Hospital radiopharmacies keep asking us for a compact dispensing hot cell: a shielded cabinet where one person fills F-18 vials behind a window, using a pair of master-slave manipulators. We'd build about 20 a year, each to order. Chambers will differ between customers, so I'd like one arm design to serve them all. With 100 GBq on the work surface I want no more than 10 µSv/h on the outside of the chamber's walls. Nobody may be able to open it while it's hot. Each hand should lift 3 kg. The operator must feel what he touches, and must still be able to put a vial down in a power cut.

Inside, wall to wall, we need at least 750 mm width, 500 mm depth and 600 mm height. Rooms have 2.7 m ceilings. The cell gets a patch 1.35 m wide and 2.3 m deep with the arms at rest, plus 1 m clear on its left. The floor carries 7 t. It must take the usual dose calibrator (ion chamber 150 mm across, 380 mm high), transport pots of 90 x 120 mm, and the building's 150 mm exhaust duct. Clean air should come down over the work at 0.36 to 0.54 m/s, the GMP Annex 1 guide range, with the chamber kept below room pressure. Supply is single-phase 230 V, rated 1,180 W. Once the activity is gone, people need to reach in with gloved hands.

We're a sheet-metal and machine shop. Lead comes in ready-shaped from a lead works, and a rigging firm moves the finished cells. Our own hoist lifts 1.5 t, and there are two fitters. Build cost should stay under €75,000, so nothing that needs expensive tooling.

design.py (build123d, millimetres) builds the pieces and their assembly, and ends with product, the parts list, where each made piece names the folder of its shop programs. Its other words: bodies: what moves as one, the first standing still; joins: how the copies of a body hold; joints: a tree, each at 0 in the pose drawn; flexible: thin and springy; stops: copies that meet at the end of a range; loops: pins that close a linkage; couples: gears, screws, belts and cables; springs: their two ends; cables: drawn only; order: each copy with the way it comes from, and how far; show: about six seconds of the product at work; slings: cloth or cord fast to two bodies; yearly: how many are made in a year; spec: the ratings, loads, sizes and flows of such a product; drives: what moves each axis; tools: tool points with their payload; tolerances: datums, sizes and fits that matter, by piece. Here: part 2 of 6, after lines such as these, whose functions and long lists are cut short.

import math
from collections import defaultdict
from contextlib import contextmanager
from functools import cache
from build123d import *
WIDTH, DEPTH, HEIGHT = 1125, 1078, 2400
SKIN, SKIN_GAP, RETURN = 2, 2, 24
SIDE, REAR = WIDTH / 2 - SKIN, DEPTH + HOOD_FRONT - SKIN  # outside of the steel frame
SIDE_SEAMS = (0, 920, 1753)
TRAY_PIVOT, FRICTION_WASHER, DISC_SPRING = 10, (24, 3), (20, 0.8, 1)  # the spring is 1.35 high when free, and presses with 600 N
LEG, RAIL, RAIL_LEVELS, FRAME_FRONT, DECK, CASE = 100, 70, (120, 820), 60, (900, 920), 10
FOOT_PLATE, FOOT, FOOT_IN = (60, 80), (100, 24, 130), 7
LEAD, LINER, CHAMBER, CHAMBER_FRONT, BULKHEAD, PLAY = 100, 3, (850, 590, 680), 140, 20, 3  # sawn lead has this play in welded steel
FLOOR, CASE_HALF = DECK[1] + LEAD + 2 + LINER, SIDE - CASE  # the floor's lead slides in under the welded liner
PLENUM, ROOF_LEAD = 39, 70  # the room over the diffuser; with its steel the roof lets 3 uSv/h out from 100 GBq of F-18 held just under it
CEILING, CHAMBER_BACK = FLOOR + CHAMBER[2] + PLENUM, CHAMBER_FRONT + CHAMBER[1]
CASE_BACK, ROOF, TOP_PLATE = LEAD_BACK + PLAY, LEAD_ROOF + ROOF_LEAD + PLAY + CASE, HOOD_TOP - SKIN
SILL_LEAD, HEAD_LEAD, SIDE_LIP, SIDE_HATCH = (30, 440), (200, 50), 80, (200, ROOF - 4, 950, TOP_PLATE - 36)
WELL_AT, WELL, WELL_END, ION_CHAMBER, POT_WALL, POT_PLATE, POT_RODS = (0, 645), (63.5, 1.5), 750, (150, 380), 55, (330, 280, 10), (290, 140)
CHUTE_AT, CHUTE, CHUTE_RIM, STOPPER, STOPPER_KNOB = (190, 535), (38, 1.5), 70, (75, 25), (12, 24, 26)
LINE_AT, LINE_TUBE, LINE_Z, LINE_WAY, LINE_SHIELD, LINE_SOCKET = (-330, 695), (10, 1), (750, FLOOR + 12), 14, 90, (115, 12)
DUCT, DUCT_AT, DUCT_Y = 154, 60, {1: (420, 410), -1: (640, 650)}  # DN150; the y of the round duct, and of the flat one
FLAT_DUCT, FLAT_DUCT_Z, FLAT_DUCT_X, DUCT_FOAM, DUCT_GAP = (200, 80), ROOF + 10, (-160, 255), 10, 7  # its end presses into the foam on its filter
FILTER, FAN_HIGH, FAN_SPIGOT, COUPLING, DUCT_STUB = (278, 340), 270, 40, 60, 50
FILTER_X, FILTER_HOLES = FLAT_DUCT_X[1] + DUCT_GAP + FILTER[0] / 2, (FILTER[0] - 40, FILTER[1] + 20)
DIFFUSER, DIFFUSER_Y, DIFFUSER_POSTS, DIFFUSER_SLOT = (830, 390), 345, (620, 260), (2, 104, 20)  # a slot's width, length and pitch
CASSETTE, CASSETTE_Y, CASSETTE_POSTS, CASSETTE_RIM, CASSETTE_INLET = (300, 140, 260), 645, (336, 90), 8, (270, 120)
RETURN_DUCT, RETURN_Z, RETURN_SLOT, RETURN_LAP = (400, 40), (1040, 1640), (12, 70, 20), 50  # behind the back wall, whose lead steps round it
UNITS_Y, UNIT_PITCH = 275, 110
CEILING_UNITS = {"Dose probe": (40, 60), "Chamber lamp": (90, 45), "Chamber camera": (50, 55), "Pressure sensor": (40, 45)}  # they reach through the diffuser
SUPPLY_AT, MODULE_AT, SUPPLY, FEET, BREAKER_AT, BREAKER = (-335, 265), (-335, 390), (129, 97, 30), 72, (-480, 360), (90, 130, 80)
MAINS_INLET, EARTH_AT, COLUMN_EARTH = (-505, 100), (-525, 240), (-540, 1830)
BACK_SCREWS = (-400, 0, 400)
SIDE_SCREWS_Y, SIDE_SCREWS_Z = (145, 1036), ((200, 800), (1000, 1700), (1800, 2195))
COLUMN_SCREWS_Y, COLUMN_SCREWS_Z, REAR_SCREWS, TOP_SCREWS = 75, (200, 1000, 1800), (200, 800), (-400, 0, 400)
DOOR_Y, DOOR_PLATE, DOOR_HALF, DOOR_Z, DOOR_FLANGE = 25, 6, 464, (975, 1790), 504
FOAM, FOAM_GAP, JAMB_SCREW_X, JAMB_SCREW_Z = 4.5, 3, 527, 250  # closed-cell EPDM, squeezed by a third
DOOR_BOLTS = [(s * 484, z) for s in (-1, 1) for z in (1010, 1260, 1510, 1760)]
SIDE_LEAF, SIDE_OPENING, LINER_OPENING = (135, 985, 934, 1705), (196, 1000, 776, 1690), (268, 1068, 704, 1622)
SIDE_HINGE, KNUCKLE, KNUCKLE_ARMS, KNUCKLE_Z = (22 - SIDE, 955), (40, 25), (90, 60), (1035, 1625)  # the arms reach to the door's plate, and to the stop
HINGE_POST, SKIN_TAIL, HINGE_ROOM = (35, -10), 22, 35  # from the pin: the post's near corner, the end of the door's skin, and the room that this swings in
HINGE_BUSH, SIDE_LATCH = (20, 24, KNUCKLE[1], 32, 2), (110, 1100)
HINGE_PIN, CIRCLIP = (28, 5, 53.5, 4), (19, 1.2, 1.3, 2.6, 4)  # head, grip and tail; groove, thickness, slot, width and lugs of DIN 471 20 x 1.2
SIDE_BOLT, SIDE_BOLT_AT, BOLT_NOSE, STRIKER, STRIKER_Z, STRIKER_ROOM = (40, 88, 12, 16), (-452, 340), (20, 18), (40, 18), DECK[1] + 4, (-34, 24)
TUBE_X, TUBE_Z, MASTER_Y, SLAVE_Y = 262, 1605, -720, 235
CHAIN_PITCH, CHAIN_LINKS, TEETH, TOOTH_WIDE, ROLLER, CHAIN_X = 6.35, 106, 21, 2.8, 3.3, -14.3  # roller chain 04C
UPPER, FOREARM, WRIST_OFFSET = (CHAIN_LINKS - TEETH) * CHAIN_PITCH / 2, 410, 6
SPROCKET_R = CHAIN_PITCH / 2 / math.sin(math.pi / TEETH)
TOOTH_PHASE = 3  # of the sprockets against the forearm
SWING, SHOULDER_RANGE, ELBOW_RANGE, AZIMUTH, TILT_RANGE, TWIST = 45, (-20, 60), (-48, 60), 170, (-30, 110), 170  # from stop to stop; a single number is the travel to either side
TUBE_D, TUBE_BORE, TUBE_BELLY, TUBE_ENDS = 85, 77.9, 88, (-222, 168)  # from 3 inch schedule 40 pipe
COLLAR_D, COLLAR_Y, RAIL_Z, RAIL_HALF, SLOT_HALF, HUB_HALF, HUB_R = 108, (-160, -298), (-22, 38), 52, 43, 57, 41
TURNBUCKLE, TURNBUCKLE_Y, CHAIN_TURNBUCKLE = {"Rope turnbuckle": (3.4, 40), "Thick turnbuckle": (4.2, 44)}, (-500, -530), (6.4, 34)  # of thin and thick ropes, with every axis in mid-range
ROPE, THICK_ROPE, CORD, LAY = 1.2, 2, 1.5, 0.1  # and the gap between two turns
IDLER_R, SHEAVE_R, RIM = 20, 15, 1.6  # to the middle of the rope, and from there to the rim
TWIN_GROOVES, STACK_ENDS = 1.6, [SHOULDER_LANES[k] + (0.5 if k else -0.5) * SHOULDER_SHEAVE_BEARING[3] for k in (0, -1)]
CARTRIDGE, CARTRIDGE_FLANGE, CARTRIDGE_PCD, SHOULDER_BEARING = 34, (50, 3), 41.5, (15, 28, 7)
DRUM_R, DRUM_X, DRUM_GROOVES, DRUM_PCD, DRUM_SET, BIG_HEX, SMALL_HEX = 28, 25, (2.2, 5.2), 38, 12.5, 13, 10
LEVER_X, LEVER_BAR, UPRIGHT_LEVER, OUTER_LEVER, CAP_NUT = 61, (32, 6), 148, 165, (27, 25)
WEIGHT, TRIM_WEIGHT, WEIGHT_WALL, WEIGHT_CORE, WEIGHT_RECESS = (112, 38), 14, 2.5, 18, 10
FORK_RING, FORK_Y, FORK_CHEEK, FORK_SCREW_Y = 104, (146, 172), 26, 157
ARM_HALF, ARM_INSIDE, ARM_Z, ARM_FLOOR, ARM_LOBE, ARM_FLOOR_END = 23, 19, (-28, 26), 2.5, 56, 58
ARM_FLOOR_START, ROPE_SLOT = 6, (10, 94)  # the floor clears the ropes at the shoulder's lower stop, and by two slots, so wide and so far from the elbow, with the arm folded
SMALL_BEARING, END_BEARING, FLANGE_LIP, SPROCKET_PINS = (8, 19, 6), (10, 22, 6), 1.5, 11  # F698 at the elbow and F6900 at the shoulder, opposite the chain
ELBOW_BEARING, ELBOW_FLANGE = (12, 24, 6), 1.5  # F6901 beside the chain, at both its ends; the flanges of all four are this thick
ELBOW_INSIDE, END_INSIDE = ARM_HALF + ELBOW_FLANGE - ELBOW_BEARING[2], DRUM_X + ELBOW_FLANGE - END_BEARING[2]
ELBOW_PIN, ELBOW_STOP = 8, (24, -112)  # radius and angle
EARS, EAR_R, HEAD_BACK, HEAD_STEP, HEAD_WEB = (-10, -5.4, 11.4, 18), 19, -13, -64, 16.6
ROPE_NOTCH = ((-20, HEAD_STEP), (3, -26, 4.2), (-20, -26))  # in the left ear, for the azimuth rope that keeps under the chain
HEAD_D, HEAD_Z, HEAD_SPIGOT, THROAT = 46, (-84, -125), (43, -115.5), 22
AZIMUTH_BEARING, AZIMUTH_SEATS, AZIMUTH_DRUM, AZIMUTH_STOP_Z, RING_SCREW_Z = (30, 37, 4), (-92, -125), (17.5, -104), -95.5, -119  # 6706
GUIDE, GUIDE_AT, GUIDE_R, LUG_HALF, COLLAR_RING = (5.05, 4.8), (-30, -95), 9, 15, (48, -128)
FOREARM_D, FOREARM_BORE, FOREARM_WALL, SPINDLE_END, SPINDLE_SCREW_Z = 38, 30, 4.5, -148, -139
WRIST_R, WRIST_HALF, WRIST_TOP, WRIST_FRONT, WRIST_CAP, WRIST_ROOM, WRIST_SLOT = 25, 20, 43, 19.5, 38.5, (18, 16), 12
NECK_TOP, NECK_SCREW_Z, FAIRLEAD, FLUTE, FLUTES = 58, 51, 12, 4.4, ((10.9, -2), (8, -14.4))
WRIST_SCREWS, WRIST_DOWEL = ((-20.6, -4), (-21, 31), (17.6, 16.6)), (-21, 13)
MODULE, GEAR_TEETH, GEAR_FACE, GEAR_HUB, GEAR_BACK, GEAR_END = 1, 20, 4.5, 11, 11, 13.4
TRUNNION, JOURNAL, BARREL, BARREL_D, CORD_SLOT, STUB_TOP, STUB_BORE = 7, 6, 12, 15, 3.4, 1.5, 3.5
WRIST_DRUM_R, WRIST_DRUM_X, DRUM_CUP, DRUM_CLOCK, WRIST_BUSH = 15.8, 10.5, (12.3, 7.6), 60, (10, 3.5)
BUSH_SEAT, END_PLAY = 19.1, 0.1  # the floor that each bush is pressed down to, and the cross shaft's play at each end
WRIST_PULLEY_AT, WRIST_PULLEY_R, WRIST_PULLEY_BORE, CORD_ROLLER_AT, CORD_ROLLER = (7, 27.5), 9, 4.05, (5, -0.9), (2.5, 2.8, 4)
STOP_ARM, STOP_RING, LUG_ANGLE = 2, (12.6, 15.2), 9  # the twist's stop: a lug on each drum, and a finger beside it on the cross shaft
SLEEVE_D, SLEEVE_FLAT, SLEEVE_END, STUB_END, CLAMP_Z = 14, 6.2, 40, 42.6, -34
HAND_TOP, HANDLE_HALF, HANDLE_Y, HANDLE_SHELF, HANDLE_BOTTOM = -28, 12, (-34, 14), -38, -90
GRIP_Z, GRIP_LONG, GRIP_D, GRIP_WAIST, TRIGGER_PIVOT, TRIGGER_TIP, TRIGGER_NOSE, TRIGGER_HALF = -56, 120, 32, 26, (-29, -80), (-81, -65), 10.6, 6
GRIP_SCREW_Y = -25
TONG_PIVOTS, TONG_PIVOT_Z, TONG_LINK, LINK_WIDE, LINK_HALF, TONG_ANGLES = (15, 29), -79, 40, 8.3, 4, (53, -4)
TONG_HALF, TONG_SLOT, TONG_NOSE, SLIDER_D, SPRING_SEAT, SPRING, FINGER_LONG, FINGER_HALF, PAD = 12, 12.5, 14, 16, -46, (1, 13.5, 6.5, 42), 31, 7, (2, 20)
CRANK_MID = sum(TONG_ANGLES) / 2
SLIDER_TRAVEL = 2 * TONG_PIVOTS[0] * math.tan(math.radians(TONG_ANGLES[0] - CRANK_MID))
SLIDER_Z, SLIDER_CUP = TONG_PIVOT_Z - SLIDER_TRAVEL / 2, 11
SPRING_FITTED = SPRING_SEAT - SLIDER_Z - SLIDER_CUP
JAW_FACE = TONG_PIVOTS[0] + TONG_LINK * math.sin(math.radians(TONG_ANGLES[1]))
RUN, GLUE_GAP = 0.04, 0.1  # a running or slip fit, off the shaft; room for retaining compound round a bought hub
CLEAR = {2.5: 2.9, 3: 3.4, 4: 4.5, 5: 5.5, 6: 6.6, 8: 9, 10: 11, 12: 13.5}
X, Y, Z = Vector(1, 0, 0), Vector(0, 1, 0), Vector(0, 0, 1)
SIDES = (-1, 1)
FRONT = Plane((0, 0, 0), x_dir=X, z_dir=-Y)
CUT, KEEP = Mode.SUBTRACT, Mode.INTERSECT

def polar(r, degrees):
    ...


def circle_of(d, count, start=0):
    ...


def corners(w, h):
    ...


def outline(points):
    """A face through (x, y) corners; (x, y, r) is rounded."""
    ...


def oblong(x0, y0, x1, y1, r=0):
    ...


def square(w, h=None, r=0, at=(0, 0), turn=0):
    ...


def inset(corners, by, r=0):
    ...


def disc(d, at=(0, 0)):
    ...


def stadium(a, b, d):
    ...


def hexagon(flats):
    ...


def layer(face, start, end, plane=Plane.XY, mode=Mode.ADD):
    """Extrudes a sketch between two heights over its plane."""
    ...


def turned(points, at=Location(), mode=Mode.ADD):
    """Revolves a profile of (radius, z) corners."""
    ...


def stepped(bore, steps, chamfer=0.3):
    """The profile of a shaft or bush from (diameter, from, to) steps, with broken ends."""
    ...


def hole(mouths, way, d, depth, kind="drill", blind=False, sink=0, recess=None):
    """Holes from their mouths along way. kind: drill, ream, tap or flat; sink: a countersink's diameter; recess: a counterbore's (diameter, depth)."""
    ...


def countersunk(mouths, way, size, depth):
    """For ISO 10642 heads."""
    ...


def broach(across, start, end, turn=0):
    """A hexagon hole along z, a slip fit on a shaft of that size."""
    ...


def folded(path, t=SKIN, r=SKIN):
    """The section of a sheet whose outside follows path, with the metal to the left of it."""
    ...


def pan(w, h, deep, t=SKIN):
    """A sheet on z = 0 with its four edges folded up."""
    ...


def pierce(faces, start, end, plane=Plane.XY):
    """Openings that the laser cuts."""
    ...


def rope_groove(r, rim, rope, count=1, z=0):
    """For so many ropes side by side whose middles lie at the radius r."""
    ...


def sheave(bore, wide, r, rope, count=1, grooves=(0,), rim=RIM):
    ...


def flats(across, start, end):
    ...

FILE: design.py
@cache
def make_weight_fill():
    (d, thick), w = WEIGHT, WEIGHT_WALL
    with BuildPart() as part:
        turned([(WEIGHT_CORE / 2 + 0.1, 0.3), (WEIGHT_CORE / 2 + 0.1, thick - w, 2), (d / 2 - w - 0.1, thick - w, 2), (d / 2 - w - 0.1, 0.3)])
    return part.part


@cache
def make_trim_weight():
    d, (wide, thick) = WEIGHT[0], LEVER_BAR
    with BuildPart() as part:
        turned([(0, 0), (d / 2, 0, 3), (d / 2, TRIM_WEIGHT, 1), (0, TRIM_WEIGHT)])
        layer(oblong(-wide / 2 - 0.2, -d, wide / 2 + 0.2, 26, 5.5), TRIM_WEIGHT - thick, TRIM_WEIGHT, mode=CUT)
        hole([(0, 0, TRIM_WEIGHT - thick)], -Z, 6, TRIM_WEIGHT - thick, "tap")
    return part.part


@cache
def make_slave_fork():
    """About the slave shoulder."""
    front, back = (y - SLAVE_Y for y in FORK_Y)
    with BuildPart() as part:
        layer(disc(FORK_RING), -back, -front, FRONT)
        layer(outline([(front, -FORK_CHEEK), (FORK_CHEEK, -FORK_CHEEK, FORK_CHEEK), (FORK_CHEEK, FORK_CHEEK, FORK_CHEEK), (front, FORK_CHEEK)]), -HUB_HALF, HUB_HALF, Plane.YZ)
        fillet([e for e in part.edges().filter_by(Axis.Y) if abs(math.hypot(e.center().X, e.center().Z) - FORK_RING / 2) < 0.01 and abs(abs(e.center().Z) - FORK_CHEEK) < 0.01], 6.5)
        layer(oblong(-SLOT_HALF, back, SLOT_HALF, 50, 6.5), -FORK_RING, FORK_RING, mode=CUT)
        layer(disc(TUBE_D), SLAVE_Y - TUBE_ENDS[1], -front, FRONT, CUT)
        layer(disc(TUBE_D - 3), -back - 8, -front, FRONT, CUT)
        layer(disc(CARTRIDGE), -HUB_HALF, HUB_HALF, Plane.YZ, CUT)
        for s in SIDES:
            hole([(s * HUB_HALF, y, z * s) for y, z in circle_of(CARTRIDGE_PCD, 3)], -X * s, 3, 7, "tap", True)
            hole([(s * HUB_HALF, FORK_SCREW_Y - SLAVE_Y, 0)], -X * s, 8, HUB_HALF - TUBE_D / 2 + 0.3, "tap")
    return part.part


# ================================================================ upper arm and elbow
@cache
def make_upper_arm():
    (low, high), (slot, reach) = ARM_Z, ROPE_SLOT
    with BuildPart() as part:
        layer(outline([(-26, high, 22), (UPPER + 24, high, 22), (UPPER + 24, -20, 15), (UPPER + 8, -ARM_LOBE, 4), (UPPER - 22, -ARM_LOBE, 4), (UPPER - 48, low, 12), (-26, low, 24)]), -ARM_HALF, ARM_HALF, Plane.YZ)
        layer(disc(47), ARM_HALF, DRUM_X, Plane.YZ)
        layer(oblong(-ARM_INSIDE, -60, ARM_INSIDE, UPPER + 60), low + ARM_FLOOR, high, mode=CUT)
        for start, end in ((-60, ARM_FLOOR_START), (UPPER - ARM_FLOOR_END, UPPER + 60)):
            layer(oblong(-ARM_INSIDE, start, ARM_INSIDE, end, 8.5), -ARM_LOBE, 0, mode=CUT)
        for x in (-ARM_INSIDE, ARM_INSIDE - slot):
            layer(oblong(x, UPPER - reach, x + slot, UPPER, 4.2), -ARM_LOBE, 0, mode=CUT)
        hole([(-ARM_HALF, y, 0) for y in (0, UPPER)], X, ELBOW_BEARING[1] - RUN / 4, ARM_HALF - ARM_INSIDE, "ream")  # M7
        for y, (_, outside, _) in ((0, END_BEARING), (UPPER, SMALL_BEARING)):
            hole([(-ARM_HALF, y, 0)], X, outside - RUN / 4, ARM_HALF + DRUM_X, "ream")
        hole([(DRUM_X, y, z) for y, z in circle_of(DRUM_PCD, 4, 45)], -X, 4, DRUM_X - ARM_INSIDE, "tap")
        with BuildSketch(Plane.YZ.offset(ARM_INSIDE)):  # the elbow's stop slot
            SlotArc(Edge.make_circle(ELBOW_STOP[0], Plane((UPPER, 0, 0)), ELBOW_STOP[1] + ELBOW_RANGE[0] + 0.4, ELBOW_STOP[1] + ELBOW_RANGE[1] - 0.4), ELBOW_PIN + 0.4)
        extrude(amount=ARM_HALF - ARM_INSIDE, mode=CUT)
    return part.part


def sprocket_teeth():
    """ISO 606 tooth form for chain 04C, with a gap on the +y axis."""
    seat, flank, step = 0.505 * ROLLER + 0.06, CHAIN_PITCH - 0.505 * ROLLER - 0.12, 360 / TEETH
    roller, other = Vector(0, SPROCKET_R), Vector(0, SPROCKET_R).rotate(Axis.Z, step)
    chord = (roller - other).normalized()
    start = roller - chord.rotate(Axis.Z, 18) * seat
    middle, end = (other + chord.rotate(Axis.Z, a) * flank for a in (11, 23))
    half = [start, middle, end]
    twin = [Vector(-p.X, p.Y) for p in half]
    gap = [Edge.make_three_point_arc(*twin[::-1]), Edge.make_three_point_arc(twin[0], roller - Y * seat, start), Edge.make_three_point_arc(*half), Edge.make_line(end, twin[2].rotate(Axis.Z, step))]
    face = Face(Wire([e.rotate(Axis.Z, k * step) for k in range(TEETH) for e in gap]))
    return face if face.normal_at().Z > 0 else -face


def sprocket(inside, hub, end):
    low, high = CHAIN_X - TOOTH_WIDE / 2, CHAIN_X + TOOTH_WIDE / 2
    turned(stepped(0, [(14.5, 0.05 - inside, low), (2 * SPROCKET_R + 4, low, high), (hub, high, end)]))
    layer(disc(60) - Rot(0, 0, TOOTH_PHASE) * sprocket_teeth(), low, high, mode=CUT)


@cache
def make_shoulder_sprocket():
    with BuildPart() as part:
        sprocket(ELBOW_INSIDE, 15.5, STACK_ENDS[0])
        broach(SMALL_HEX, -ELBOW_INSIDE, STACK_ENDS[0])
    return part.part


@cache
def make_elbow_sprocket():
    with BuildPart() as part:
        sprocket(ELBOW_INSIDE, 30, EARS[0])
        hole([(0, 0, EARS[0])], -Z, SMALL_BEARING[0], ELBOW_INSIDE + EARS[0], "ream")
        hole([(s * SPROCKET_PINS, 0, EARS[0]) for s in SIDES], -Z, 4, EARS[0] - CHAIN_X + TOOTH_WIDE / 2, "ream")
    return part.part


@cache
def make_elbow_axle():
    head, step, end = -ARM_HALF - ELBOW_FLANGE, -ELBOW_INSIDE - 0.3, ARM_HALF + ELBOW_FLANGE
    with BuildPart() as part:
        turned(stepped(0, [(14.5, head - 2, head), (ELBOW_BEARING[0] - RUN / 2, head, step), (SMALL_BEARING[0] - RUN / 2, step, end - 0.2)], 0.4))
        hole([(0, 0, end - 0.2)], -Z, 5, 11, "tap", True)
    return part.part


@cache
def make_forearm_head():
    left, inner_left, inner_right, right = EARS
    (top, bottom), (gy, gz), (drum, rope_z) = HEAD_Z, GUIDE_AT, AZIMUTH_DRUM
    with BuildPart() as part:
        layer(disc(HEAD_D), HEAD_SPIGOT[1], top)
        layer(oblong(-LUG_HALF, gy - 6, LUG_HALF, 0), gz - 6, top)
        fillet([e for e in part.edges().filter_by(Axis.Z) if abs(abs(e.center().X) - LUG_HALF) < 0.01 and e.center().Y > gy], 4.2)
        layer(oblong(gy - 10, gz - 10, -HEAD_D / 2 - 1, top + 5) - outline([(0, top), (-HEAD_D / 2 - 1, top), (gy - 6, top - 8, 4), (gy - 6, gz - 6, 5), (0, gz - 6)]), -20, 20, Plane.YZ, CUT)
        layer(disc(HEAD_SPIGOT[0] - RUN), bottom, HEAD_SPIGOT[1])
        layer(outline([(EAR_R, top), (EAR_R, EAR_R, EAR_R), (-EAR_R, EAR_R, EAR_R), (-EAR_R, -8, 20), (HEAD_BACK, -40, 20), (HEAD_BACK, top)]), -right, right, Plane.YZ)
        layer(oblong(-30, HEAD_STEP, 30, 30), -right, left, Plane.YZ, CUT)
        layer(outline(ROPE_NOTCH), left, inner_left, Plane.YZ, CUT)
        layer(disc(10.6), right, ELBOW_INSIDE - 0.05, Plane.YZ)
        layer(oblong(inner_left, top + 0.5, inner_right, 40, 6.2), -HEAD_WEB, 30, FRONT, CUT)
        layer(oblong(inner_left, -24, inner_right, 40, 4.2), -30, 0, FRONT, CUT)
        layer(disc(AZIMUTH_BEARING[1]), bottom, AZIMUTH_SEATS[0] + AZIMUTH_BEARING[2], mode=CUT)
        layer(disc(AZIMUTH_BEARING[1] - 2.4), bottom, AZIMUTH_SEATS[0] + AZIMUTH_BEARING[2] + 1, mode=CUT)
        layer(disc(THROAT + 2), bottom, top + 4, mode=CUT)
        for s in SIDES:
            layer(stadium((-20, rope_z), (-4, rope_z), 4.4), s * (drum - 2), s * 30, Plane.YZ, CUT)
            hole([(s * LUG_HALF, gy, gz)], -X * s, 4, 7, "tap", True)
            hole([(s * HEAD_SPIGOT[0] / 2, 0, RING_SCREW_Z)], -X * s, 3, 3.2, "tap")
        hole([(ELBOW_INSIDE, 0, 0)], -X, SMALL_BEARING[0], ELBOW_INSIDE - left, "ream")
        hole([(left, s * SPROCKET_PINS, 0) for s in SIDES], X, 4, inner_left - left, "ream")
        hole([(right, *polar(*ELBOW_STOP))], -X, ELBOW_PIN, right - inner_right, "ream")
        hole([(HEAD_D / 2, 0, AZIMUTH_STOP_Z)], -X, 3, 4.7, "tap")
    return part.part


@cache
def make_guide_pulley():
    with BuildPart() as part:
        sheave(*GUIDE, GUIDE_R, ROPE)
    return part.part


@cache
def make_azimuth_spindle():
    bore, _, wide = AZIMUTH_BEARING
    (upper, lower), (r, z) = AZIMUTH_SEATS, AZIMUTH_DRUM
    with BuildPart() as part:
        turned(stepped(THROAT, [(bore - RUN, SPINDLE_END, lower - 0.5), (bore, lower - 0.5, lower + wide), (bore + 2.4, lower + wide, z - 4.5), (2 * r + 1.2, z - 4.5, z - 3), (2 * r - ROPE, z - 3, z + 3), (2 * r + 1.2, z + 3, z + 4.5),
                                (bore + 2.4, z + 4.5, upper), (bore, upper, upper + wide)], 0.4))
        hole([(-bore / 2 - 1.2, 0, AZIMUTH_STOP_Z)], X, 3, 5.4, "ream")
        hole([(0, ROPE / 2 - r, z)], Y, 3, 6.2)  # the ropes' anchor
        for s in SIDES:
            hole([(s * bore / 2, 0, SPINDLE_SCREW_Z)], -X * s, 3, 4.2, "tap")
    return part.part


@cache
def make_collar_ring():
    (d, end), (spigot, top) = COLLAR_RING, HEAD_SPIGOT
    with BuildPart() as part:
        turned([(17.4, end), (d / 2 - 0.8, end), (d / 2, end + 0.8), (d / 2, top - 0.4), (d / 2 - 0.4, top), (spigot / 2 + 0.3, top), (spigot / 2, top - 0.3), (spigot / 2, HEAD_Z[1] - 0.05), (17.4, HEAD_Z[1] - 0.05)])
        for s in SIDES:
            hole([(s * d / 2, 0, RING_SCREW_Z)], -X * s, CLEAR[3], 2.7)
    return part.part


@cache
def make_forearm_tube():
    top, end = AZIMUTH_SEATS[1], WRIST_TOP - FOREARM
    with BuildPart() as part:
        bored, drawn = FOREARM_BORE / 2, FOREARM_D / 2 - FOREARM_WALL
        outside = stepped(FOREARM_BORE, [(FOREARM_D, end, top - 4), (AZIMUTH_BEARING[0] + 2.4, top - 4, top)])
        turned([*outside, (bored, SPINDLE_END - 1), (drawn, SPINDLE_END - 2), (drawn, NECK_TOP - FOREARM + 2), (bored, NECK_TOP - FOREARM + 1)])
        for s in SIDES:
            for way, z in ((X * s, SPINDLE_SCREW_Z), (Y * s, NECK_SCREW_Z - FOREARM)):
                countersunk([way * FOREARM_D / 2 + Z * z], -way, 3, 4.2)
    return part.part


# ================================================================ wrist
def wrist_shell(side):
    """The half of the housing on that side of x = 0, hollowed and slotted. Its room is waisted between the drum and the pulley."""
    r, (room, deep), (_, pulley) = WRIST_R, WRIST_ROOM, WRIST_PULLEY_AT
    roof = WRIST_CAP if side > 0 else WRIST_TOP + 5
    with BuildPart() as part:
        layer(outline([(-r, WRIST_TOP, 2), (WRIST_FRONT, WRIST_TOP, 4), (WRIST_FRONT, pulley, 10), (r, 13, 6), (r, -r, r), (-r, -r, r)]), -WRIST_HALF, WRIST_HALF, Plane.YZ)
        fillet([e for e in part.edges() if abs(e.center().X - side * WRIST_HALF) < 0.01], 1.5)
        layer(oblong(-40, -40, 40, WRIST_CAP), 0, -side * 30, Plane.YZ, CUT)
        if side < 0:
            layer(oblong(-40, WRIST_CAP - 0.1, 40, 50), -30, 30, Plane.YZ, CUT)
        layer(outline([(-room, roof, 4.2), (room, roof, 4.2), (room, 22, 8), (11.5, 15.5, 1.5), (room, 7, 10), (room, -room, room), (-room, -room, room)]), 0, side * deep, Plane.YZ, CUT)
        ends = [TILT_RANGE[0] + 1 - 90, TILT_RANGE[1] - 1 - 90]
        layer(outline([(0, 0), polar(60, ends[0]), polar(60, sum(ends) / 2), polar(60, ends[1])]), -WRIST_SLOT / 2, WRIST_SLOT / 2, Plane.YZ, CUT)
        for angle in ends:
            layer(stadium((0, 0), polar(40, angle), WRIST_SLOT), -WRIST_SLOT / 2, WRIST_SLOT / 2, Plane.YZ, CUT)
        layer(disc(WRIST_BUSH[0]), side * deep, side * BUSH_SEAT, Plane.YZ, CUT)
    return part.part


@cache
def make_wrist_body():
    with BuildPart() as part:
        add(wrist_shell(1))
        layer(disc(FOREARM_BORE - 2 * RUN, (0, -WRIST_OFFSET)), WRIST_TOP, NECK_TOP)
        for way in (disc(THROAT, (0, -WRIST_OFFSET)), *(stadium((0, -WRIST_OFFSET), (s * x, y), FLUTE) for s in SIDES for x, y in FLUTES)):  # a flute for each rope
            layer(way, WRIST_CAP - 2, NECK_TOP, mode=CUT)
        hole([(0, y, z) for y, z in WRIST_SCREWS], X, 2.5, 9, "tap", True)
        hole([(0, *WRIST_DOWEL)], X, 2, 4.5, "ream", True)
        hole([(WRIST_HALF, *WRIST_PULLEY_AT)], -X, 4, WRIST_HALF - WRIST_ROOM[1], "ream")
        for s in SIDES:
            hole([(0, s * FOREARM_BORE / 2 - WRIST_OFFSET, NECK_SCREW_Z)], -Y * s, 3, 4.2, "tap")
    return part.part


@cache
def make_wrist_cover():
    with BuildPart() as part:
        add(wrist_shell(-1))
        hole([(0, y, z) for y, z in WRIST_SCREWS], -X, CLEAR[2.5], WRIST_HALF)
        hole([(-WRIST_HALF, y, z) for y, z in WRIST_SCREWS], X, 5, 3, "flat", True)
        hole([(0, *WRIST_DOWEL)], -X, 2.03, 4.5, "ream", True)
        hole([(-WRIST_HALF, *WRIST_PULLEY_AT)], X, 4.03, WRIST_HALF - WRIST_ROOM[1], "ream")
    return part.part


@cache
def make_fairlead():
    """Gathers the wrist's ropes at the top of the forearm, and bends them by less than 10 degrees. It is glued, so as not to swell the bearing's seat"""
    r = (THROAT - RUN) / 2
    with BuildPart() as part:
        turned([(r - 0.8, 0), (r - 0.3, 0), (r, 0.6), (r, FAIRLEAD), (r - 2, FAIRLEAD), (r - 3, FAIRLEAD - 3, 4), (r - 3, 3, 6)])
    return part.part


@cache
def make_wrist_pulley():
    """Leads the front rope from the forearm square on to its drum"""
    x, end, rim = WRIST_DRUM_X + ROPE, WRIST_ROOM[1] - 0.05, WRIST_PULLEY_R + 1.2
    with BuildPart() as part:
        turned([(WRIST_PULLEY_BORE / 2, 0.05), (3.5, 0.05), (3.5, x - 1.5), (rim, x - 1.5), *rope_groove(WRIST_PULLEY_R, rim, ROPE, z=x), (rim, x + 1.5), (3.5, x + 1.5), (3.5, end), (WRIST_PULLEY_BORE / 2, end)])
    return part.part


def stop_arm_seat():
    return GEAR_END + 0.05, BUSH_SEAT - WRIST_BUSH[1] - END_PLAY


@cache
def make_cross_shaft():
    """The stub points to -y, and the hand tilts toward +x."""
    end, half, d, (start, neck) = WRIST_ROOM[1] + 2.7, BARREL / 2, TRUNNION - RUN, stop_arm_seat()
    with BuildPart() as part:
        turned(stepped(0, [(JOURNAL - RUN, -end, -neck), (d, -neck, -half), (BARREL_D, -half, half), (d, half, neck), (JOURNAL - RUN, neck, end)], 0.4))
        for s in SIDES:
            flats(JOURNAL, s * start, s * neck)
        layer(oblong(-10, -10, 10, -half), -half, half, mode=CUT)  # the pinion's thrust face
        layer(oblong(-10, STUB_TOP, 10, 10) + oblong(0, -10, 10, 10), -CORD_SLOT / 2, CORD_SLOT / 2, mode=CUT)
        hole([(0, -half, 0)], Y, TRUNNION, half + BARREL_D / 2, "ream")
        hole([(*CORD_ROLLER_AT, half)], -Z, CORD_ROLLER[0], BARREL, "ream")
    return part.part


@cache
def make_cord_roller():
    """It lies so that the grip's cord keeps its length within 0.6 from upright to level"""
    pin, wide, r = CORD_ROLLER
    with BuildPart() as part:
        sheave(pin + 0.05, wide, r, CORD, rim=0.4)
    return part.part


@cache
def make_stop_arm():
    (near, far), half = STOP_RING, 180 - TWIST - LUG_ANGLE / 2
    with BuildPart() as part:
        layer(disc(GEAR_HUB) + outline([(0, -5), polar(near - 0.3, -half), polar(far, -half), polar(far, half), polar(near - 0.3, half), (0, 5)]), 0, STOP_ARM)
        broach(JOURNAL, 0, STOP_ARM)
    return part.part


@cache
def make_twist_stub():
    r, bore = (TRUNNION - RUN) / 2, STUB_BORE / 2
    with BuildPart() as part:
        turned([(bore + 1, -STUB_TOP), (r - 0.3, -STUB_TOP), (r, 0.3 - STUB_TOP), (r, SLEEVE_END + 0.05), (2.5, SLEEVE_END + 0.05), (2.5, SLEEVE_END + 0.8), (r, SLEEVE_END + 0.8), (r, STUB_END - 0.4), (r - 0.4, STUB_END), (bore, STUB_END), (bore, 1 - STUB_TOP)])
        layer(stadium((0, -5), (0, 4.3), CORD_SLOT), 0, TRUNNION, FRONT, CUT)  # for the cord's roller
    return part.part


@cache
def make_twist_sleeve():
    start, seat, r = GEAR_BACK + 0.05, GEAR_END + 0.1, (SLEEVE_D - RUN) / 2
    with BuildPart() as part:
        turned([(SMALL_HEX / 2 - 0.2, start), (r, start), (r, seat + 0.6), (r - 0.6, seat + 1.2), (5.5, seat + 1.2), (5.5, 0.1 - HAND_TOP), (r, 0.1 - HAND_TOP), (r, SLEEVE_END - 0.4), (r - 0.4, SLEEVE_END),
                (TRUNNION / 2, SLEEVE_END), (TRUNNION / 2, seat), (SMALL_HEX / 2 - 0.2, seat)])
        layer(outline([(x, y, 1.05) for x, y in circle_of((SMALL_HEX + GLUE_GAP) / math.cos(math.pi / 6), 6)]), start, seat, mode=CUT)  # for the pinion's hub
        layer(oblong(-10, -CLAMP_Z - 3.2, 10, -CLAMP_Z + 3.2), SLEEVE_FLAT, 10, FRONT, CUT)
    return part.part


def stop_lug():
    """Opposite the stop arm's finger when the hand is untwisted."""
    (near, far), middle = STOP_RING, 180 - 180 / GEAR_TEETH
    return outline([polar(r, middle + s * LUG_ANGLE / 2) for r, s in ((near, -1), (far, -1), (far, 1), (near, 1))])


@cache
def make_wrist_drum():
    """It is cupped over its gear, which brings its groove, three ropes wide, under the forearm's bore."""
    (cup, inner), rim, face, top = DRUM_CUP, WRIST_DRUM_R + RIM, GEAR_END - 0.2, GEAR_END + STOP_ARM
    with BuildPart() as part:
        turned([(SMALL_HEX / 2, GEAR_BACK), (cup, GEAR_BACK), (cup, inner), (rim, inner), *rope_groove(WRIST_DRUM_R, rim, ROPE, 3, WRIST_DRUM_X), (rim, top), (SMALL_HEX / 2, top)])
        layer(disc(2 * rim + 2) - stop_lug(), face, top, mode=CUT)
        broach(SMALL_HEX, GEAR_BACK, face)
        hole([(WRIST_DRUM_R - 1.4, 0, face)], -Z, 2.4, face - inner)  # for the ropes' swaged balls
    return part.part


@cache
def make_mitre_gear():
    """About the apex of its pitch cone, with a tooth on the +x axis."""
    cone, along, out = MODULE * GEAR_TEETH / math.sqrt(2), Vector(1, 0, 1).normalized(), Vector(1, 0, -1).normalized()
    flank = [(-1.3, 0.92), (-0.6, 0.89), (0, 0.73), (0.5, 0.54), (1, 0.3)]  # height over the pitch cone and half thickness, in modules
    toe = 1 - GEAR_FACE / cone
    sections = [Wire.make_polygon([(along * cone + out * h * MODULE + Y * w * MODULE) * f for h, w in flank + [(h, -w) for h, w in flank[::-1]]]) for f in (toe, 1)]
    tooth, root = Solid.make_loft(sections, True), along * cone - out * 1.2 * MODULE
    with BuildPart() as part:
        turned([(TRUNNION / 2, BARREL / 2 + 0.05), (4.5, BARREL / 2 + 0.05), (4.5, root.Z * toe - 0.05), (root.X * toe - 0.03, root.Z * toe - 0.05), (root.X + 0.02, root.Z + 0.03), (root.X - 0.1, GEAR_BACK), (GEAR_HUB / 2, GEAR_BACK),
                (GEAR_HUB / 2, GEAR_END), (TRUNNION / 2, GEAR_END)])
        flats(SMALL_HEX, GEAR_BACK, GEAR_END)
        add([tooth.rotate(Axis.Z, k * 360 / GEAR_TEETH) for k in range(GEAR_TEETH)])
    return part.part


# ================================================================ handle and tong
def hand_socket(front):
    hole([(0, 0, HAND_TOP)], -Z, SLEEVE_D, STUB_END + HAND_TOP + 0.6, "flat", True)
    hole([(0, front, CLAMP_Z)], -Y, 5, front - SLEEVE_D / 2 + 0.7, "tap")


@cache
def make_handle_head():
    back, front = HANDLE_Y
    with BuildPart() as part:
        layer(outline([(front, HAND_TOP, 2), (-10, HAND_TOP, 2), (-10, HANDLE_SHELF, 4.2), (back, HANDLE_SHELF, 1), (back, HANDLE_BOTTOM, 7), (front, HANDLE_BOTTOM, 24)]), -HANDLE_HALF, HANDLE_HALF, Plane.YZ)
        layer(oblong(-50, -100, 50, TRIGGER_PIVOT[1] + TRIGGER_NOSE + 0.05), -TRIGGER_HALF, TRIGGER_HALF, Plane.YZ, CUT)
        hand_socket(front)
        hole([(0, 0, HAND_TOP)], -Z, 4, 43)
        hole([(0, back, GRIP_Z)], Y, 8, 15, "tap", True)
        hole([(0, GRIP_SCREW_Y, HANDLE_SHELF)], -Z, 5, HANDLE_SHELF - GRIP_Z - 3.1, "tap")
        hole([(HANDLE_HALF, *TRIGGER_PIVOT)], -X, 5, 2 * HANDLE_HALF, "ream")
    return part.part


@cache
def make_squeeze_lever():
    (y, z), nose = TRIGGER_TIP, -TRIGGER_PIVOT[0]
    with BuildPart() as part:
        layer(outline([(nose + 5, TRIGGER_NOSE, 1), (nose - 6, TRIGGER_NOSE, 8), (-5, 7, 6), (-14, -7, 30), (y - 2, z + 2.5, 1.5), (y + 2, z - 2.5, 1.5), (-4, -11, 30), (nose + 5, 3, 2)]), 0.1 - TRIGGER_HALF, TRIGGER_HALF - 0.1, Plane.YZ)
        hole([(TRIGGER_HALF - 0.1, 0, 0)], -X, 5.05, 2 * TRIGGER_HALF - 0.2, "ream")
        hole([(0, nose, TRIGGER_NOSE)], -Z, 2, 10.5, sink=4)  # the grip cord's anchor, its mouth countersunk and polished
    return part.part


@cache
def make_grip():
    r, waist, long = GRIP_D / 2, GRIP_WAIST / 2, GRIP_LONG
    with BuildPart() as part:
        turned([(0, 0), (r, 0, 2), (r + 0.5, 24, 50), (waist - 0.8, 56, 90), (r + 1, 96, 60), (r - 3, long, 8), (0, long)])
        hole([(0, 0, 0)], Z, 8, 22, "tap", True)
    return part.part

@cache
def make_tong_base():
    wide, end, half = TONG_PIVOTS[1] + 5, TONG_PIVOT_Z - 5, TONG_HALF
    right = [(half, HAND_TOP, 2), (half, -48, 8), (wide, TONG_PIVOT_Z + 7.5, 4), (wide, end, 4), (SLIDER_D / 2 + 2, TONG_PIVOT_Z - TONG_NOSE, 8)]
    with BuildPart() as part:
        layer(outline(right + [(-x, z, r) for x, z, r in right[::-1]]), -half, half, FRONT)
        layer(oblong(-50, -100, 50, TONG_PIVOT_Z + TONG_SLOT), -LINK_HALF - 0.1, LINK_HALF + 0.1, FRONT, CUT)
        layer(disc(SLIDER_D), TONG_PIVOT_Z - TONG_NOSE, SPRING_SEAT, mode=CUT)
        hand_socket(half)
        hole([(0, 0, HAND_TOP)], -Z, 4, HAND_TOP - SPRING_SEAT)
        hole([(s * x, half, TONG_PIVOT_Z) for s in SIDES for x in TONG_PIVOTS], -Y, 3, 2 * half, "ream")
    return part.part


@cache
def make_tong_slider():
    r, cup = (SLIDER_D - 0.06) / 2, (SPRING[1] + 0.5) / 2
    with BuildPart() as part:
        turned([(0.9, -4), (r - 0.4, -4), (r, -3.6), (r, SLIDER_CUP + 3.6), (r - 0.4, SLIDER_CUP + 4), (cup, SLIDER_CUP + 4), (cup, SLIDER_CUP), (0.9, SLIDER_CUP)])
        layer(oblong(-10, -LINK_HALF - 0.15, 10, LINK_HALF + 0.15), -4, SLIDER_CUP - 2, mode=CUT)
        hole([(0, r, 0)], -Y, 3, 2 * r, "ream")
    return part.part


def tong_link():
    layer(stadium((0, 0), (0, -TONG_LINK), LINK_WIDE), -LINK_HALF, LINK_HALF, FRONT)


def link_eyes():
    hole([(0, LINK_HALF, z) for z in (0, -TONG_LINK)], -Y, 3.05, 2 * LINK_HALF, "ream")


@cache
def make_tong_crank():
    near, far = (polar(r, 180 - CRANK_MID) for r in (TONG_PIVOTS[0] - 0.2, math.hypot(TONG_PIVOTS[0], SLIDER_TRAVEL / 2) + 0.2))
    with BuildPart() as part:
        tong_link()
        layer(stadium((0, 0), far, 7), -LINK_HALF, -0.1, FRONT)
        layer(stadium(near, far, 3.06), -LINK_HALF, 0, FRONT, CUT)
        link_eyes()
    return part.part


@cache
def make_tong_guide():
    with BuildPart() as part:
        tong_link()
        link_eyes()
    return part.part


@cache
def make_finger():
    span, face = TONG_PIVOTS[1] - TONG_PIVOTS[0], PAD[0] - JAW_FACE
    with BuildPart() as part:
        layer(outline([(-4.5, 4.5, 4), (span + 4.5, 4.5, 4), (span + 4.5, -8, 3), (0, -16, 8), (face + 3.5, -FINGER_LONG, 1.5), (face, -FINGER_LONG), (face, -8, 3), (-4.5, -4, 4)]), -FINGER_HALF, FINGER_HALF, FRONT)
        layer(oblong(-20, -5.5, 30, 10), -LINK_HALF - 0.1, LINK_HALF + 0.1, FRONT, CUT)
        hole([(x, FINGER_HALF, 0) for x in (0, span)], -Y, 3, 2 * FINGER_HALF, "ream")
    return part.part


@cache
def make_jaw_pad():
    with BuildPart() as part:
        layer(square(2 * FINGER_HALF, PAD[1], 1), 0, PAD[0])
    return part.part


@cache
def make_tong_spring():
    with BuildPart() as part:
        layer(disc(SPRING[1]) - disc(SPRING[1] - 2 * SPRING[0]), 0, SPRING_FITTED)
    return part.part


# ================================================================ standard parts
def socket_key(d, top, deep):
    layer(hexagon({2.5: 2, 3: 2, 4: 2.5, 5: 3, 6: 4, 8: 5, 12: 10}[d]), top - deep, top, mode=CUT)


def shank(d, long):
    return [(0, -long), (d * 0.39, -long), (d / 2, d * 0.11 - long)]


@cache
def make_cap_screw(d, long):
    r = {2.5: 4.5, 3: 5.5, 4: 7, 5: 8.5, 6: 10, 8: 13, 12: 18}[d] / 2
    with BuildPart() as part:
        turned([*shank(d, long), (d / 2, 0), (r, 0), (r, 0.9 * d), (r - 0.1 * d, d), (0, d)])
        socket_key(d, d, d / 2)
    return part.part


@cache
def make_button_screw(d, long):
    r, high = {3: 5.7, 4: 7.6, 5: 9.5, 6: 10.5}[d] / 2, 0.55 * d
    with BuildPart() as part:
        turned([*shank(d, long), (d / 2, 0), (r, 0), (r, 0.15 * high), (0.78 * r, 0.65 * high), (0.45 * r, high), (0, high)])
        socket_key(d, high, 0.6 * high)
    return part.part


@cache
def make_countersunk_screw(d, long):
    with BuildPart() as part:
        turned([*shank(d, long), (d / 2, -0.62 * d), (1.12 * d, 0), (0, 0)])
        socket_key(d, 0, 0.4 * d)
    return part.part


@cache
def make_set_screw(d, long):
    with BuildPart() as part:
        turned([*shank(d, long), (d / 2, 0), (0, 0)])
        layer(hexagon(d / 2), -d / 2, 0, mode=CUT)
    return part.part


@cache
def make_dog_screw():
    """ISO 4028 M8 x 16; z = 0 is the shoulder behind the dog."""
    with BuildPart() as part:
        turned([(0, -4), (2.4, -4), (2.7, -3.7), (2.7, 0), (4, 0), (4, 12), (0, 12)])
        layer(hexagon(4), 8, 12, mode=CUT)
    return part.part


@cache
def make_wing_screw():
    """DIN 316 M8 x 16."""
    with BuildPart() as part:
        turned([*shank(8, 16), (4, 0), (8, 0), (6.25, 10), (0, 10)])
        layer(outline([(-6, 2), (6, 2), (20.5, 12, 4), (18, 21, 4), (3, 9), (-3, 9), (-18, 21, 4), (-20.5, 12, 4)]), -2.2, 2.2, FRONT)
    return part.part


@cache
def make_pivot_spring():
    """As fitted, on its outer edge."""
    (d, thick, high), bore = DISC_SPRING, TRAY_PIVOT / 2 + 0.1
    with BuildPart() as part:
        turned([(d / 2, 0), (d / 2, thick), (bore, high), (bore, high - thick)])
    return part.part


@cache
def make_clinch_nut(d, hole_d, body, high):
    with BuildPart() as part:
        turned([(d / 2, -0.9), (hole_d / 2, -0.9), (hole_d / 2, 0), (body / 2, 0), (body / 2, high), (d / 2, high)])
    return part.part


@cache
def make_shoulder_screw(d, long, thread, tail):
    """z = 0 is the end of the shoulder."""
    head = 0.8 * d if d > 8 else 0.85 * d
    with BuildPart() as part:
        turned([*shank(thread, tail), (thread / 2, 0), ((d - RUN / 2) / 2, 0), ((d - RUN / 2) / 2, long), (head, long), (head, long + 0.6 * d), (head - 0.1 * d, long + 0.7 * d), (0, long + 0.7 * d)])
        socket_key(thread, long + 0.7 * d, 0.4 * d)
    return part.part


@cache
def make_dowel(d, long):
    with BuildPart() as part:
        turned(stepped(0, [(d, 0, long)], d / 10))
    return part.part


@cache
def make_ring(bore, outside, thick):
    with BuildPart() as part:
        layer(disc(outside) - disc(bore), 0, thick)
    return part.part


def inner_ring(bore, outside):
    return bore + 0.325 * (outside - bore)


@cache
def make_inner_ring(bore, outside, wide):
    return make_ring(bore, inner_ring(bore, outside), wide)


@cache
def make_outer_ring(bore, outside, wide, flange=0, proud=1.25):
    """With its balls and shields; a flange of that thickness is at the top."""
    r, inside = outside / 2, inner_ring(bore, outside) / 2 + 0.03
    ring = r - 0.15 * (outside - bore)
    lip = [(r, wide - flange), (r + proud, wide - flange), (r + proud, wide)] if flange else [(r, wide - 0.2), (r - 0.2, wide)]
    with BuildPart() as part:
        turned([(inside, 0.3), (ring, 0.3), (ring, 0), (r - 0.2, 0), (r, 0.2), *lip, (ring, wide), (ring, wide - 0.3), (inside, wide - 0.3)])
    return part.part


@cache
def make_sheave_bearing(bore, outside, wide, pitch):
    """With a shim on each side of its inner ring."""
    shim = inner_ring(bore, outside)
    with BuildPart() as part:
        turned(stepped(bore, [(shim, -pitch / 2, -wide / 2), (outside, -wide / 2, wide / 2), (shim, wide / 2, pitch / 2)], 0.05))
    return part.part


@cache
def make_flanged_bush(bore, outside, long, flange, thick):
    with BuildPart() as part:
        turned(stepped(bore + RUN, [(flange, 0, thick), (outside, thick, thick + long)], 0.5))
    return part.part


@cache
def make_e_clip():
    with BuildPart() as part:
        layer(disc(11) - disc(5) - oblong(-2.05, 0, 2.05, 6), 0, 0.7)
    return part.part


@cache
def make_circlip():
    groove, thick, _, wide, lug = CIRCLIP
    with BuildPart() as part:
        ring = disc(groove + 1.6 * wide, (0, 0.2 * wide)) + (disc(groove + 2 * lug) & oblong(-6, -groove, 6, -groove / 4))
        layer(ring - disc(groove) - oblong(-1.8, -groove, 1.8, 0), 0, thick)
    return part.part


@cache
def make_o_ring(middle, cord):
    with BuildPart() as part:
        Torus(middle / 2, cord / 2)
    return part.part


def chain_links():
    """Where each link's pin lies: the pins step clockwise from the top of the shoulder sprocket."""
    run, wrap, pins = UPPER / CHAIN_PITCH, TEETH / 2, []
    for s in range(CHAIN_LINKS):
        if s < run:
            pins.append(Vector(s * CHAIN_PITCH, SPROCKET_R))
        elif s < run + wrap:
            pins.append(X * UPPER + Vector(*polar(SPROCKET_R, 90 - (s - run) * 360 / TEETH)))
        elif s < 2 * run + wrap:
            pins.append(Vector(UPPER - (s - run - wrap) * CHAIN_PITCH, -SPROCKET_R))
        else:
            pins.append(Vector(*polar(SPROCKET_R, -90 - (s - 2 * run - wrap) * 360 / TEETH)))
    return pins


@cache
def make_chain():
    """Roller chain 04C as one closed loop: its two rows of plates, the rollers between them, and a turnbuckle in each run."""
    d, long = CHAIN_TURNBUCKLE
    with BuildPart() as part:
        band = stadium((0, 0), (UPPER, 0), 2 * SPROCKET_R + 6) - stadium((0, 0), (UPPER, 0), 2 * SPROCKET_R - 6)
        for s in SIDES:
            layer(band, s * 1.55, s * 3.6)
        add([Pos(p.X, p.Y, -3.95) * Solid.make_cylinder(ROLLER / 2, 7.9) for p in chain_links() if abs(p.X - UPPER / 2) > long / 2 + ROLLER])
        for s in SIDES:
            layer(disc(d, (s * SPROCKET_R, 0)), (UPPER - long) / 2, (UPPER + long) / 2, Plane.YZ)
    return part.part


# ================================================================ frame and shielding of the cell
def box_tube(wide, wall, end, start=0):
    layer(square(wide, r=2 * wall) - square(wide - 2 * wall, r=wall), start, end)


def leg_places():
    return [(s * (SIDE - LEG / 2), y) for s in SIDES for y in (FRAME_FRONT + LEG / 2, REAR - LEG / 2)]


@cache
def make_leg():
    off = SIDE_SCREWS_Y[0] - FRAME_FRONT - LEG / 2
    with BuildPart() as part:
        box_tube(LEG, 6, DECK[0], FOOT_PLATE[1])
        for s in SIDES:
            hole([(LEG / 2, s * off, z) for z in SIDE_SCREWS_Z[0]], -X, 4, 6, "tap")
            hole([(0, s * LEG / 2, z) for z in REAR_SCREWS], -Y * s, 4, 6, "tap")
    return part.part


@cache
def make_foot_plate():
    low, high = FOOT_PLATE
    with BuildPart() as part:
        layer(square(LEG, r=12), low, high)
        hole([(FOOT_IN, FOOT_IN, high)], -Z, FOOT[1], high - low, "tap")
    return part.part


@cache
def make_levelling_foot():
    """Its lug takes an anchor bolt."""
    base, stem, high = FOOT
    with BuildPart() as part:
        turned([(0, 0), (base / 2, 0), (base / 2, 10), (22, 22), (stem / 2, 22), (stem / 2, high), (0, high)])
        layer(hexagon(36), 22, 38)
        layer(stadium((0, 0), (75, 0), 36) - disc(14, (75, 0)), 0, 8)
    return part.part


@cache
def make_cross_rail():
    with BuildPart() as part:
        box_tube(RAIL, 5, 2 * (SIDE - LEG))
    return part.part


@cache
def make_side_rail():
    with BuildPart() as part:
        box_tube(RAIL, 5, REAR - FRAME_FRONT - 2 * LEG)
    return part.part


def pot_rods():
    return [(WELL_AT[0] + u, WELL_AT[1] + v) for u, v in corners(*POT_RODS)]


def chutes():
    return [(s * CHUTE_AT[0], CHUTE_AT[1]) for s in SIDES]


@cache
def make_deck():
    thick = DECK[1] - DECK[0]
    with BuildPart() as part:
        layer(oblong(-SIDE, FRAME_FRONT, SIDE, REAR), 0, thick)
        pierce([disc(ION_CHAMBER[0] + 4, WELL_AT), oblong(-430, CASE_BACK + 60, 430, REAR - 40, 30)] + [square(290, 260, 30, (s * 185, 350)) for s in SIDES] + [disc(CHUTE[0] + 2, at) for at in chutes()], 0, thick)
        hole([(x, CASE_BACK + BULKHEAD / 2, 0) for x in BACK_SCREWS], Z, CLEAR[8], thick)
        hole([(*LINE_AT, 0)], Z, LINE_WAY, thick)
        hole([(x, y, 0) for x, y in pot_rods()], Z, 12, thick, "tap")
        hole([(*SIDE_BOLT_AT, 0)], Z, BOLT_NOSE[0], thick, "tap")
    return part.part


def side_screws(side):
    """Those of the panels and the column; on the left the door has its own."""
    panels = [(y, z) for y in SIDE_SCREWS_Y for level, pair in enumerate(SIDE_SCREWS_Z) for z in pair if side > 0 or level != 1 or y > SIDE_HINGE[1]]
    return panels + [(COLUMN_SCREWS_Y, z) for z in COLUMN_SCREWS_Z]


def side_plate(side):
    layer(oblong(FRAME_FRONT, DECK[1], REAR, TOP_PLATE - 6), 0, CASE)
    pierce([oblong(*SIDE_HATCH, 20)], 0, CASE)  # the filter units pass through it
    hole([(y, z, CASE) for y, z in side_screws(side) if z > DECK[1]], -Z, 4, CASE, "tap")


@cache
def make_side_plate():
    with BuildPart() as part:
        side_plate(1)
    return part.part


@cache
def make_door_side_plate():
    with BuildPart() as part:
        side_plate(-1)
        pierce([inset(SIDE_LEAF, -PLAY, 8), oblong(SIDE_LEAF[2] - 12, DECK[0], SIDE_HINGE[1] + HINGE_ROOM, SIDE_SEAMS[2] + PLAY, 8),
                oblong(SIDE_BOLT_AT[1] + STRIKER_ROOM[0], DECK[0], SIDE_LEAF[2], SIDE_LEAF[1] + 10, 8)], 0, CASE)
        hole([(*SIDE_LATCH, CASE)], -Z, 8, CASE, "tap")
    return part.part


@cache
def make_hinge_post():
    with BuildPart() as part:
        box_tube(RAIL, 5, TOP_PLATE - 6 - DECK[1])
    return part.part


def roof_screws():
    return [(s * 400, y) for s in SIDES for y in (CHAMBER_FRONT + BULKHEAD / 2, CASE_BACK + BULKHEAD / 2)]


def jamb_screws():
    return [(s * JAMB_SCREW_X, (DECK[1] + ROOF) / 2 + t * JAMB_SCREW_Z) for s in SIDES for t in SIDES]


def case_wall(half):
    layer(oblong(-half, DECK[1], half, ROOF - CASE), 0, BULKHEAD)
    hole([(x, ROOF - CASE, BULKHEAD / 2) for x, _ in roof_screws()[::2]], -Y, 6, 12, "tap", True)


@cache
def make_bulkhead():
    with BuildPart() as part:
        case_wall(CASE_HALF)
        half = CHAMBER[0] / 2 + LINER + 1  # the liner runs through it, to the door's seal
        pierce([oblong(-half, FLOOR - LINER, half, CEILING + LINER + 1, 1), oblong(-SILL_LEAD[1] - PLAY, DECK[0], SILL_LEAD[1] + PLAY, DOOR_Z[0] + 1, 3)], 0, BULKHEAD)
        hole([(x, z, BULKHEAD) for x, z in DOOR_BOLTS], -Z, 12, BULKHEAD, "tap")
        hole([(x, z, BULKHEAD) for x, z in jamb_screws()], -Z, 8, 13, "tap", True)
    return part.part


@cache
def make_back_plate():
    """A frame that keeps the back's lead upright."""
    with BuildPart() as part:
        case_wall(CASE_HALF - 2)
        pierce([square(wide, ROOF - DECK[1] - 140, 30, (x, (DECK[1] + ROOF - CASE) / 2)) for x, wide in ((-405, 170), (0, 540), (405, 170))], 0, BULKHEAD)
        hole([(x, DECK[1], BULKHEAD / 2) for x in BACK_SCREWS], Y, 8, 17, "tap", True)
    return part.part


def ducts():
    return [(-s * DUCT_AT, DUCT_Y[s][0]) for s in SIDES]


def filter_at(side):
    return side * FILTER_X, DUCT_Y[side][1]


def ceiling_units():
    return [((k - (len(CEILING_UNITS) - 1) / 2) * UNIT_PITCH, UNITS_Y) for k in range(len(CEILING_UNITS))]


def filter_screws():
    return [(x + u, y + v) for x, y in map(filter_at, SIDES) for u, v in corners(*FILTER_HOLES)]


def supply_screws():
    return [(x + s * FEET, y) for x, y in (SUPPLY_AT, MODULE_AT) for s in SIDES] + [(BREAKER_AT[0], BREAKER_AT[1] + s * FEET) for s in SIDES]


@cache
def make_roof_plate():
    with BuildPart() as part:
        layer(oblong(2 - CASE_HALF, CHAMBER_FRONT, CASE_HALF - 2, CASE_BACK + BULKHEAD), 0, CASE)
        pierce([disc(DUCT + 2 * PLAY, at) for at in ducts()] + [disc(16, at) for at in ceiling_units()], 0, CASE)
        hole([(x, y, CASE) for x, y in roof_screws()], -Z, CLEAR[6], CASE)
        hole([(x, y, CASE) for x, y in filter_screws()], -Z, 6, CASE, "tap")
        hole([(x, y, CASE) for x, y in (*supply_screws(), EARTH_AT)], -Z, 4, CASE, "tap")
    return part.part


def top_screws():
    return [(x, y) for x in TOP_SCREWS for y in (6, REAR - 16)]


@cache
def make_top_plate():
    with BuildPart() as part:
        layer(oblong(-SIDE + 2, -6, SIDE - 2, REAR - 3), 0, 6)
        pierce([disc(DUCT + 1, filter_at(-1)), square(240, r=20, at=filter_at(1)), disc(20.4, MAINS_INLET)], 0, 6)
        hole([(x, y, 6) for x, y in top_screws()], -Z, 4, 6, "tap")
    return part.part


def liner_path():
    return [(CHAMBER_FRONT, FLOOR - LINER), (CHAMBER_BACK + LINER, FLOOR - LINER), (CHAMBER_BACK + LINER, CEILING + LINER), (CHAMBER_FRONT, CEILING + LINER)]


@cache
def make_liner_wrap():
    """Slots at the foot of its back wall draw the air off the floor, into the return duct; that leads it up to the cassette."""
    mouth = square(CHAMBER[0], CASSETTE[1] - 2 * CASSETTE_RIM - 4, at=(0, CASSETTE_Y))  # the exhaust's stays inside the cassette's gasket
    (slot, length, pitch), outlet = RETURN_SLOT, CEILING - FOAM_GAP - CASSETTE[2] + cassette_inlet()
    (exhaust, inlet), foot, count = ducts(), RETURN_Z[0] + slot, int(RETURN_DUCT[0] / 2 / pitch) - 1
    with BuildPart() as part:
        layer(folded(liner_path(), LINER, 10), -CHAMBER[0] / 2, CHAMBER[0] / 2, Plane.YZ)
        pierce([(disc(DUCT - 6, exhaust) & mouth).face(), disc(DUCT - 6, inlet)] + [disc(20.4, at) for at in ceiling_units()], CEILING, CEILING + LINER)
        pierce([stadium((pitch * k, foot), (pitch * k, foot + length), slot) for k in range(-count, count + 1)] + [square(*CASSETTE_INLET, 4, (0, outlet))], -CHAMBER_BACK - LINER, -CHAMBER_BACK, FRONT)
        pierce([disc(WELL[0] + 1, WELL_AT), disc(LINE_TUBE[0] + 0.5, LINE_AT)] + [disc(CHUTE[0] + 1, at) for at in chutes()], FLOOR - LINER, FLOOR)
    return part.part


@cache
def make_liner_side(openings=()):
    a, b, c, d = liner_path()
    with BuildPart() as part:
        layer(outline([a, (*b, 10 + LINER), (*c, 10 + LINER), d]), 0, LINER)
        for corners in openings:
            pierce([oblong(*corners, 10)], 0, LINER)
    return part.part


def make_liner_door_side():
    return make_liner_side((LINER_OPENING,))


def pipe(d, wall, long):
    with BuildPart() as part:
        layer(disc(d) - disc(d - 2 * wall), 0, long)
    return part.part


@cache
def make_air_duct():
    return pipe(DUCT, 2, FLAT_DUCT_Z - CEILING - LINER)


@cache
def make_duct_trough():
    """With its lid it turns the air through a right angle under the hood's lead. It runs along x."""
    (wide, high), (start, end), (round_y, flat_y) = FLAT_DUCT, FLAT_DUCT_X, DUCT_Y[1]
    with BuildPart() as part:
        layer(folded([(-wide / 2, high - SKIN), (-wide / 2, 0), (wide / 2, 0), (wide / 2, high - SKIN)]), start + SKIN, end, Plane.YZ)
        pierce([square(2 * SKIN, at=(start + SKIN, high - SKIN), turn=45)], -wide / 2, wide / 2, FRONT)  # clear of the lid's bend
        pierce([disc(DUCT - 4, (-DUCT_AT, round_y - flat_y))], 0, SKIN)
    return part.part


@cache
def make_duct_lid():
    """Its flange shuts the trough's end."""
    (wide, high), (start, end) = FLAT_DUCT, FLAT_DUCT_X
    with BuildPart() as part:
        layer(folded([(end, high), (start, high), (start, 0)]), -wide / 2, wide / 2, FRONT)
    return part.part


def exhaust_joint():
    return ROOF + FAN_HIGH + FAN_SPIGOT


@cache
def make_exhaust_duct():
    """It stands out of the casing, for the building's duct."""
    return pipe(DUCT, 2, HEIGHT + DUCT_STUB - exhaust_joint() - 10)


@cache
def make_duct_coupling():
    """It is stretched over both pipes."""
    return pipe(DUCT + 8, 4.5, COUPLING)


@cache
def make_duct_gasket():
    wide, high = FLAT_DUCT
    with BuildPart() as part:
        layer(square(wide + 16, high + 16, 8) - square(wide - 20, high - 20, 4), 0, DUCT_FOAM)
    return part.part


def diffuser_posts():
    return [(x, DIFFUSER_Y + y) for x, y in corners(*DIFFUSER_POSTS)]


def cassette_posts():
    return [(x, CASSETTE_Y + y) for x, y in corners(*CASSETTE_POSTS)]


@cache
def make_diffuser():
    """The chamber's ceiling, from wall to wall over the work: 500 m3/h leave its face at 0.43 m/s. It is blank under the inlet."""
    (long, wide), (slot, length, pitch) = DIFFUSER, DIFFUSER_SLOT
    holes = [(d + 1, (x, y - DIFFUSER_Y)) for (d, _), (x, y) in zip(CEILING_UNITS.values(), ceiling_units())] + [(CLEAR[4], at) for at in corners(*DIFFUSER_POSTS)]
    blank, count = holes + [(DUCT / 3, (-DUCT_AT, DUCT_Y[1][0] - DIFFUSER_Y))], int(long / 2 / pitch)
    slots = [(pitch * k, (length + pitch) * row) for k in range(-count, count + 1) for row in (-1, 0, 1)]
    free = lambda x, y: all(math.hypot(x - u, max(abs(y - v) - length / 2, 0)) > d / 2 + 2 * slot for d, (u, v) in blank)
    with BuildPart() as part:
        pan(long, wide, PLENUM)
        pierce([stadium((x, y - length / 2), (x, y + length / 2), slot) for x, y in slots if free(x, y)] + [disc(d, at) for d, at in holes], 0, SKIN)
    return part.part


def cassette_inlet():
    """Its height over the cassette's underside."""
    return CASSETTE_INLET[1] / 2 + 2 * CASSETTE_RIM


@cache
def make_carbon_cassette():
    """Its V-pleated HEPA stage, 180 deep, and its carbon honeycomb, 60 deep, hang under the exhaust's mouth, so that what they catch stays inside the lead. z = 0 is its top."""
    (long, wide, high), lug = CASSETTE, FOAM_GAP + SKIN - PLENUM
    with BuildPart() as part:
        layer(square(CASSETTE_POSTS[0] + 20, CASSETTE_POSTS[1] + 20, 4), lug - SKIN, lug)
        layer(square(long, wide, 4), -high, 0)
        layer(square(long - 2 * CASSETTE_RIM, wide - 2 * CASSETTE_RIM, 2), -20, 0, mode=CUT)
        layer(square(*(v + CASSETTE_RIM for v in CASSETTE_INLET), 8, (0, cassette_inlet() - high)), CASSETTE_Y - CHAMBER_BACK, -wide / 2, FRONT)
        layer(square(*CASSETTE_INLET, 4, (0, cassette_inlet() - high)), CASSETTE_Y - CHAMBER_BACK, 20 - wide / 2, FRONT, CUT)
        pierce([disc(CLEAR[4] + 0.5, at) for at in corners(*CASSETTE_POSTS)], lug - SKIN, lug)
    return part.part


@cache
def make_cassette_gasket():
    long, wide, _ = CASSETTE
    with BuildPart() as part:
        layer(square(long, wide, 4) - square(long - 2 * CASSETTE_RIM, wide - 2 * CASSETTE_RIM, 2), 0, FOAM)
    return part.part


@cache
def make_return_duct():
    """Welded to the liner's back, which lies at y = 0."""
    wide, deep = RETURN_DUCT
    with BuildPart() as part:
        layer(folded([(wide / 2, 0), (wide / 2, deep), (-wide / 2, deep), (-wide / 2, 0)]), *RETURN_Z)
    return part.part


@cache
def make_return_cap():
    wide, deep = RETURN_DUCT
    with BuildPart() as part:
        layer(outline([(wide / 2, 0), (wide / 2, deep, 2 * SKIN), (-wide / 2, deep, 2 * SKIN), (-wide / 2, 0)]), 0, SKIN)
    return part.part
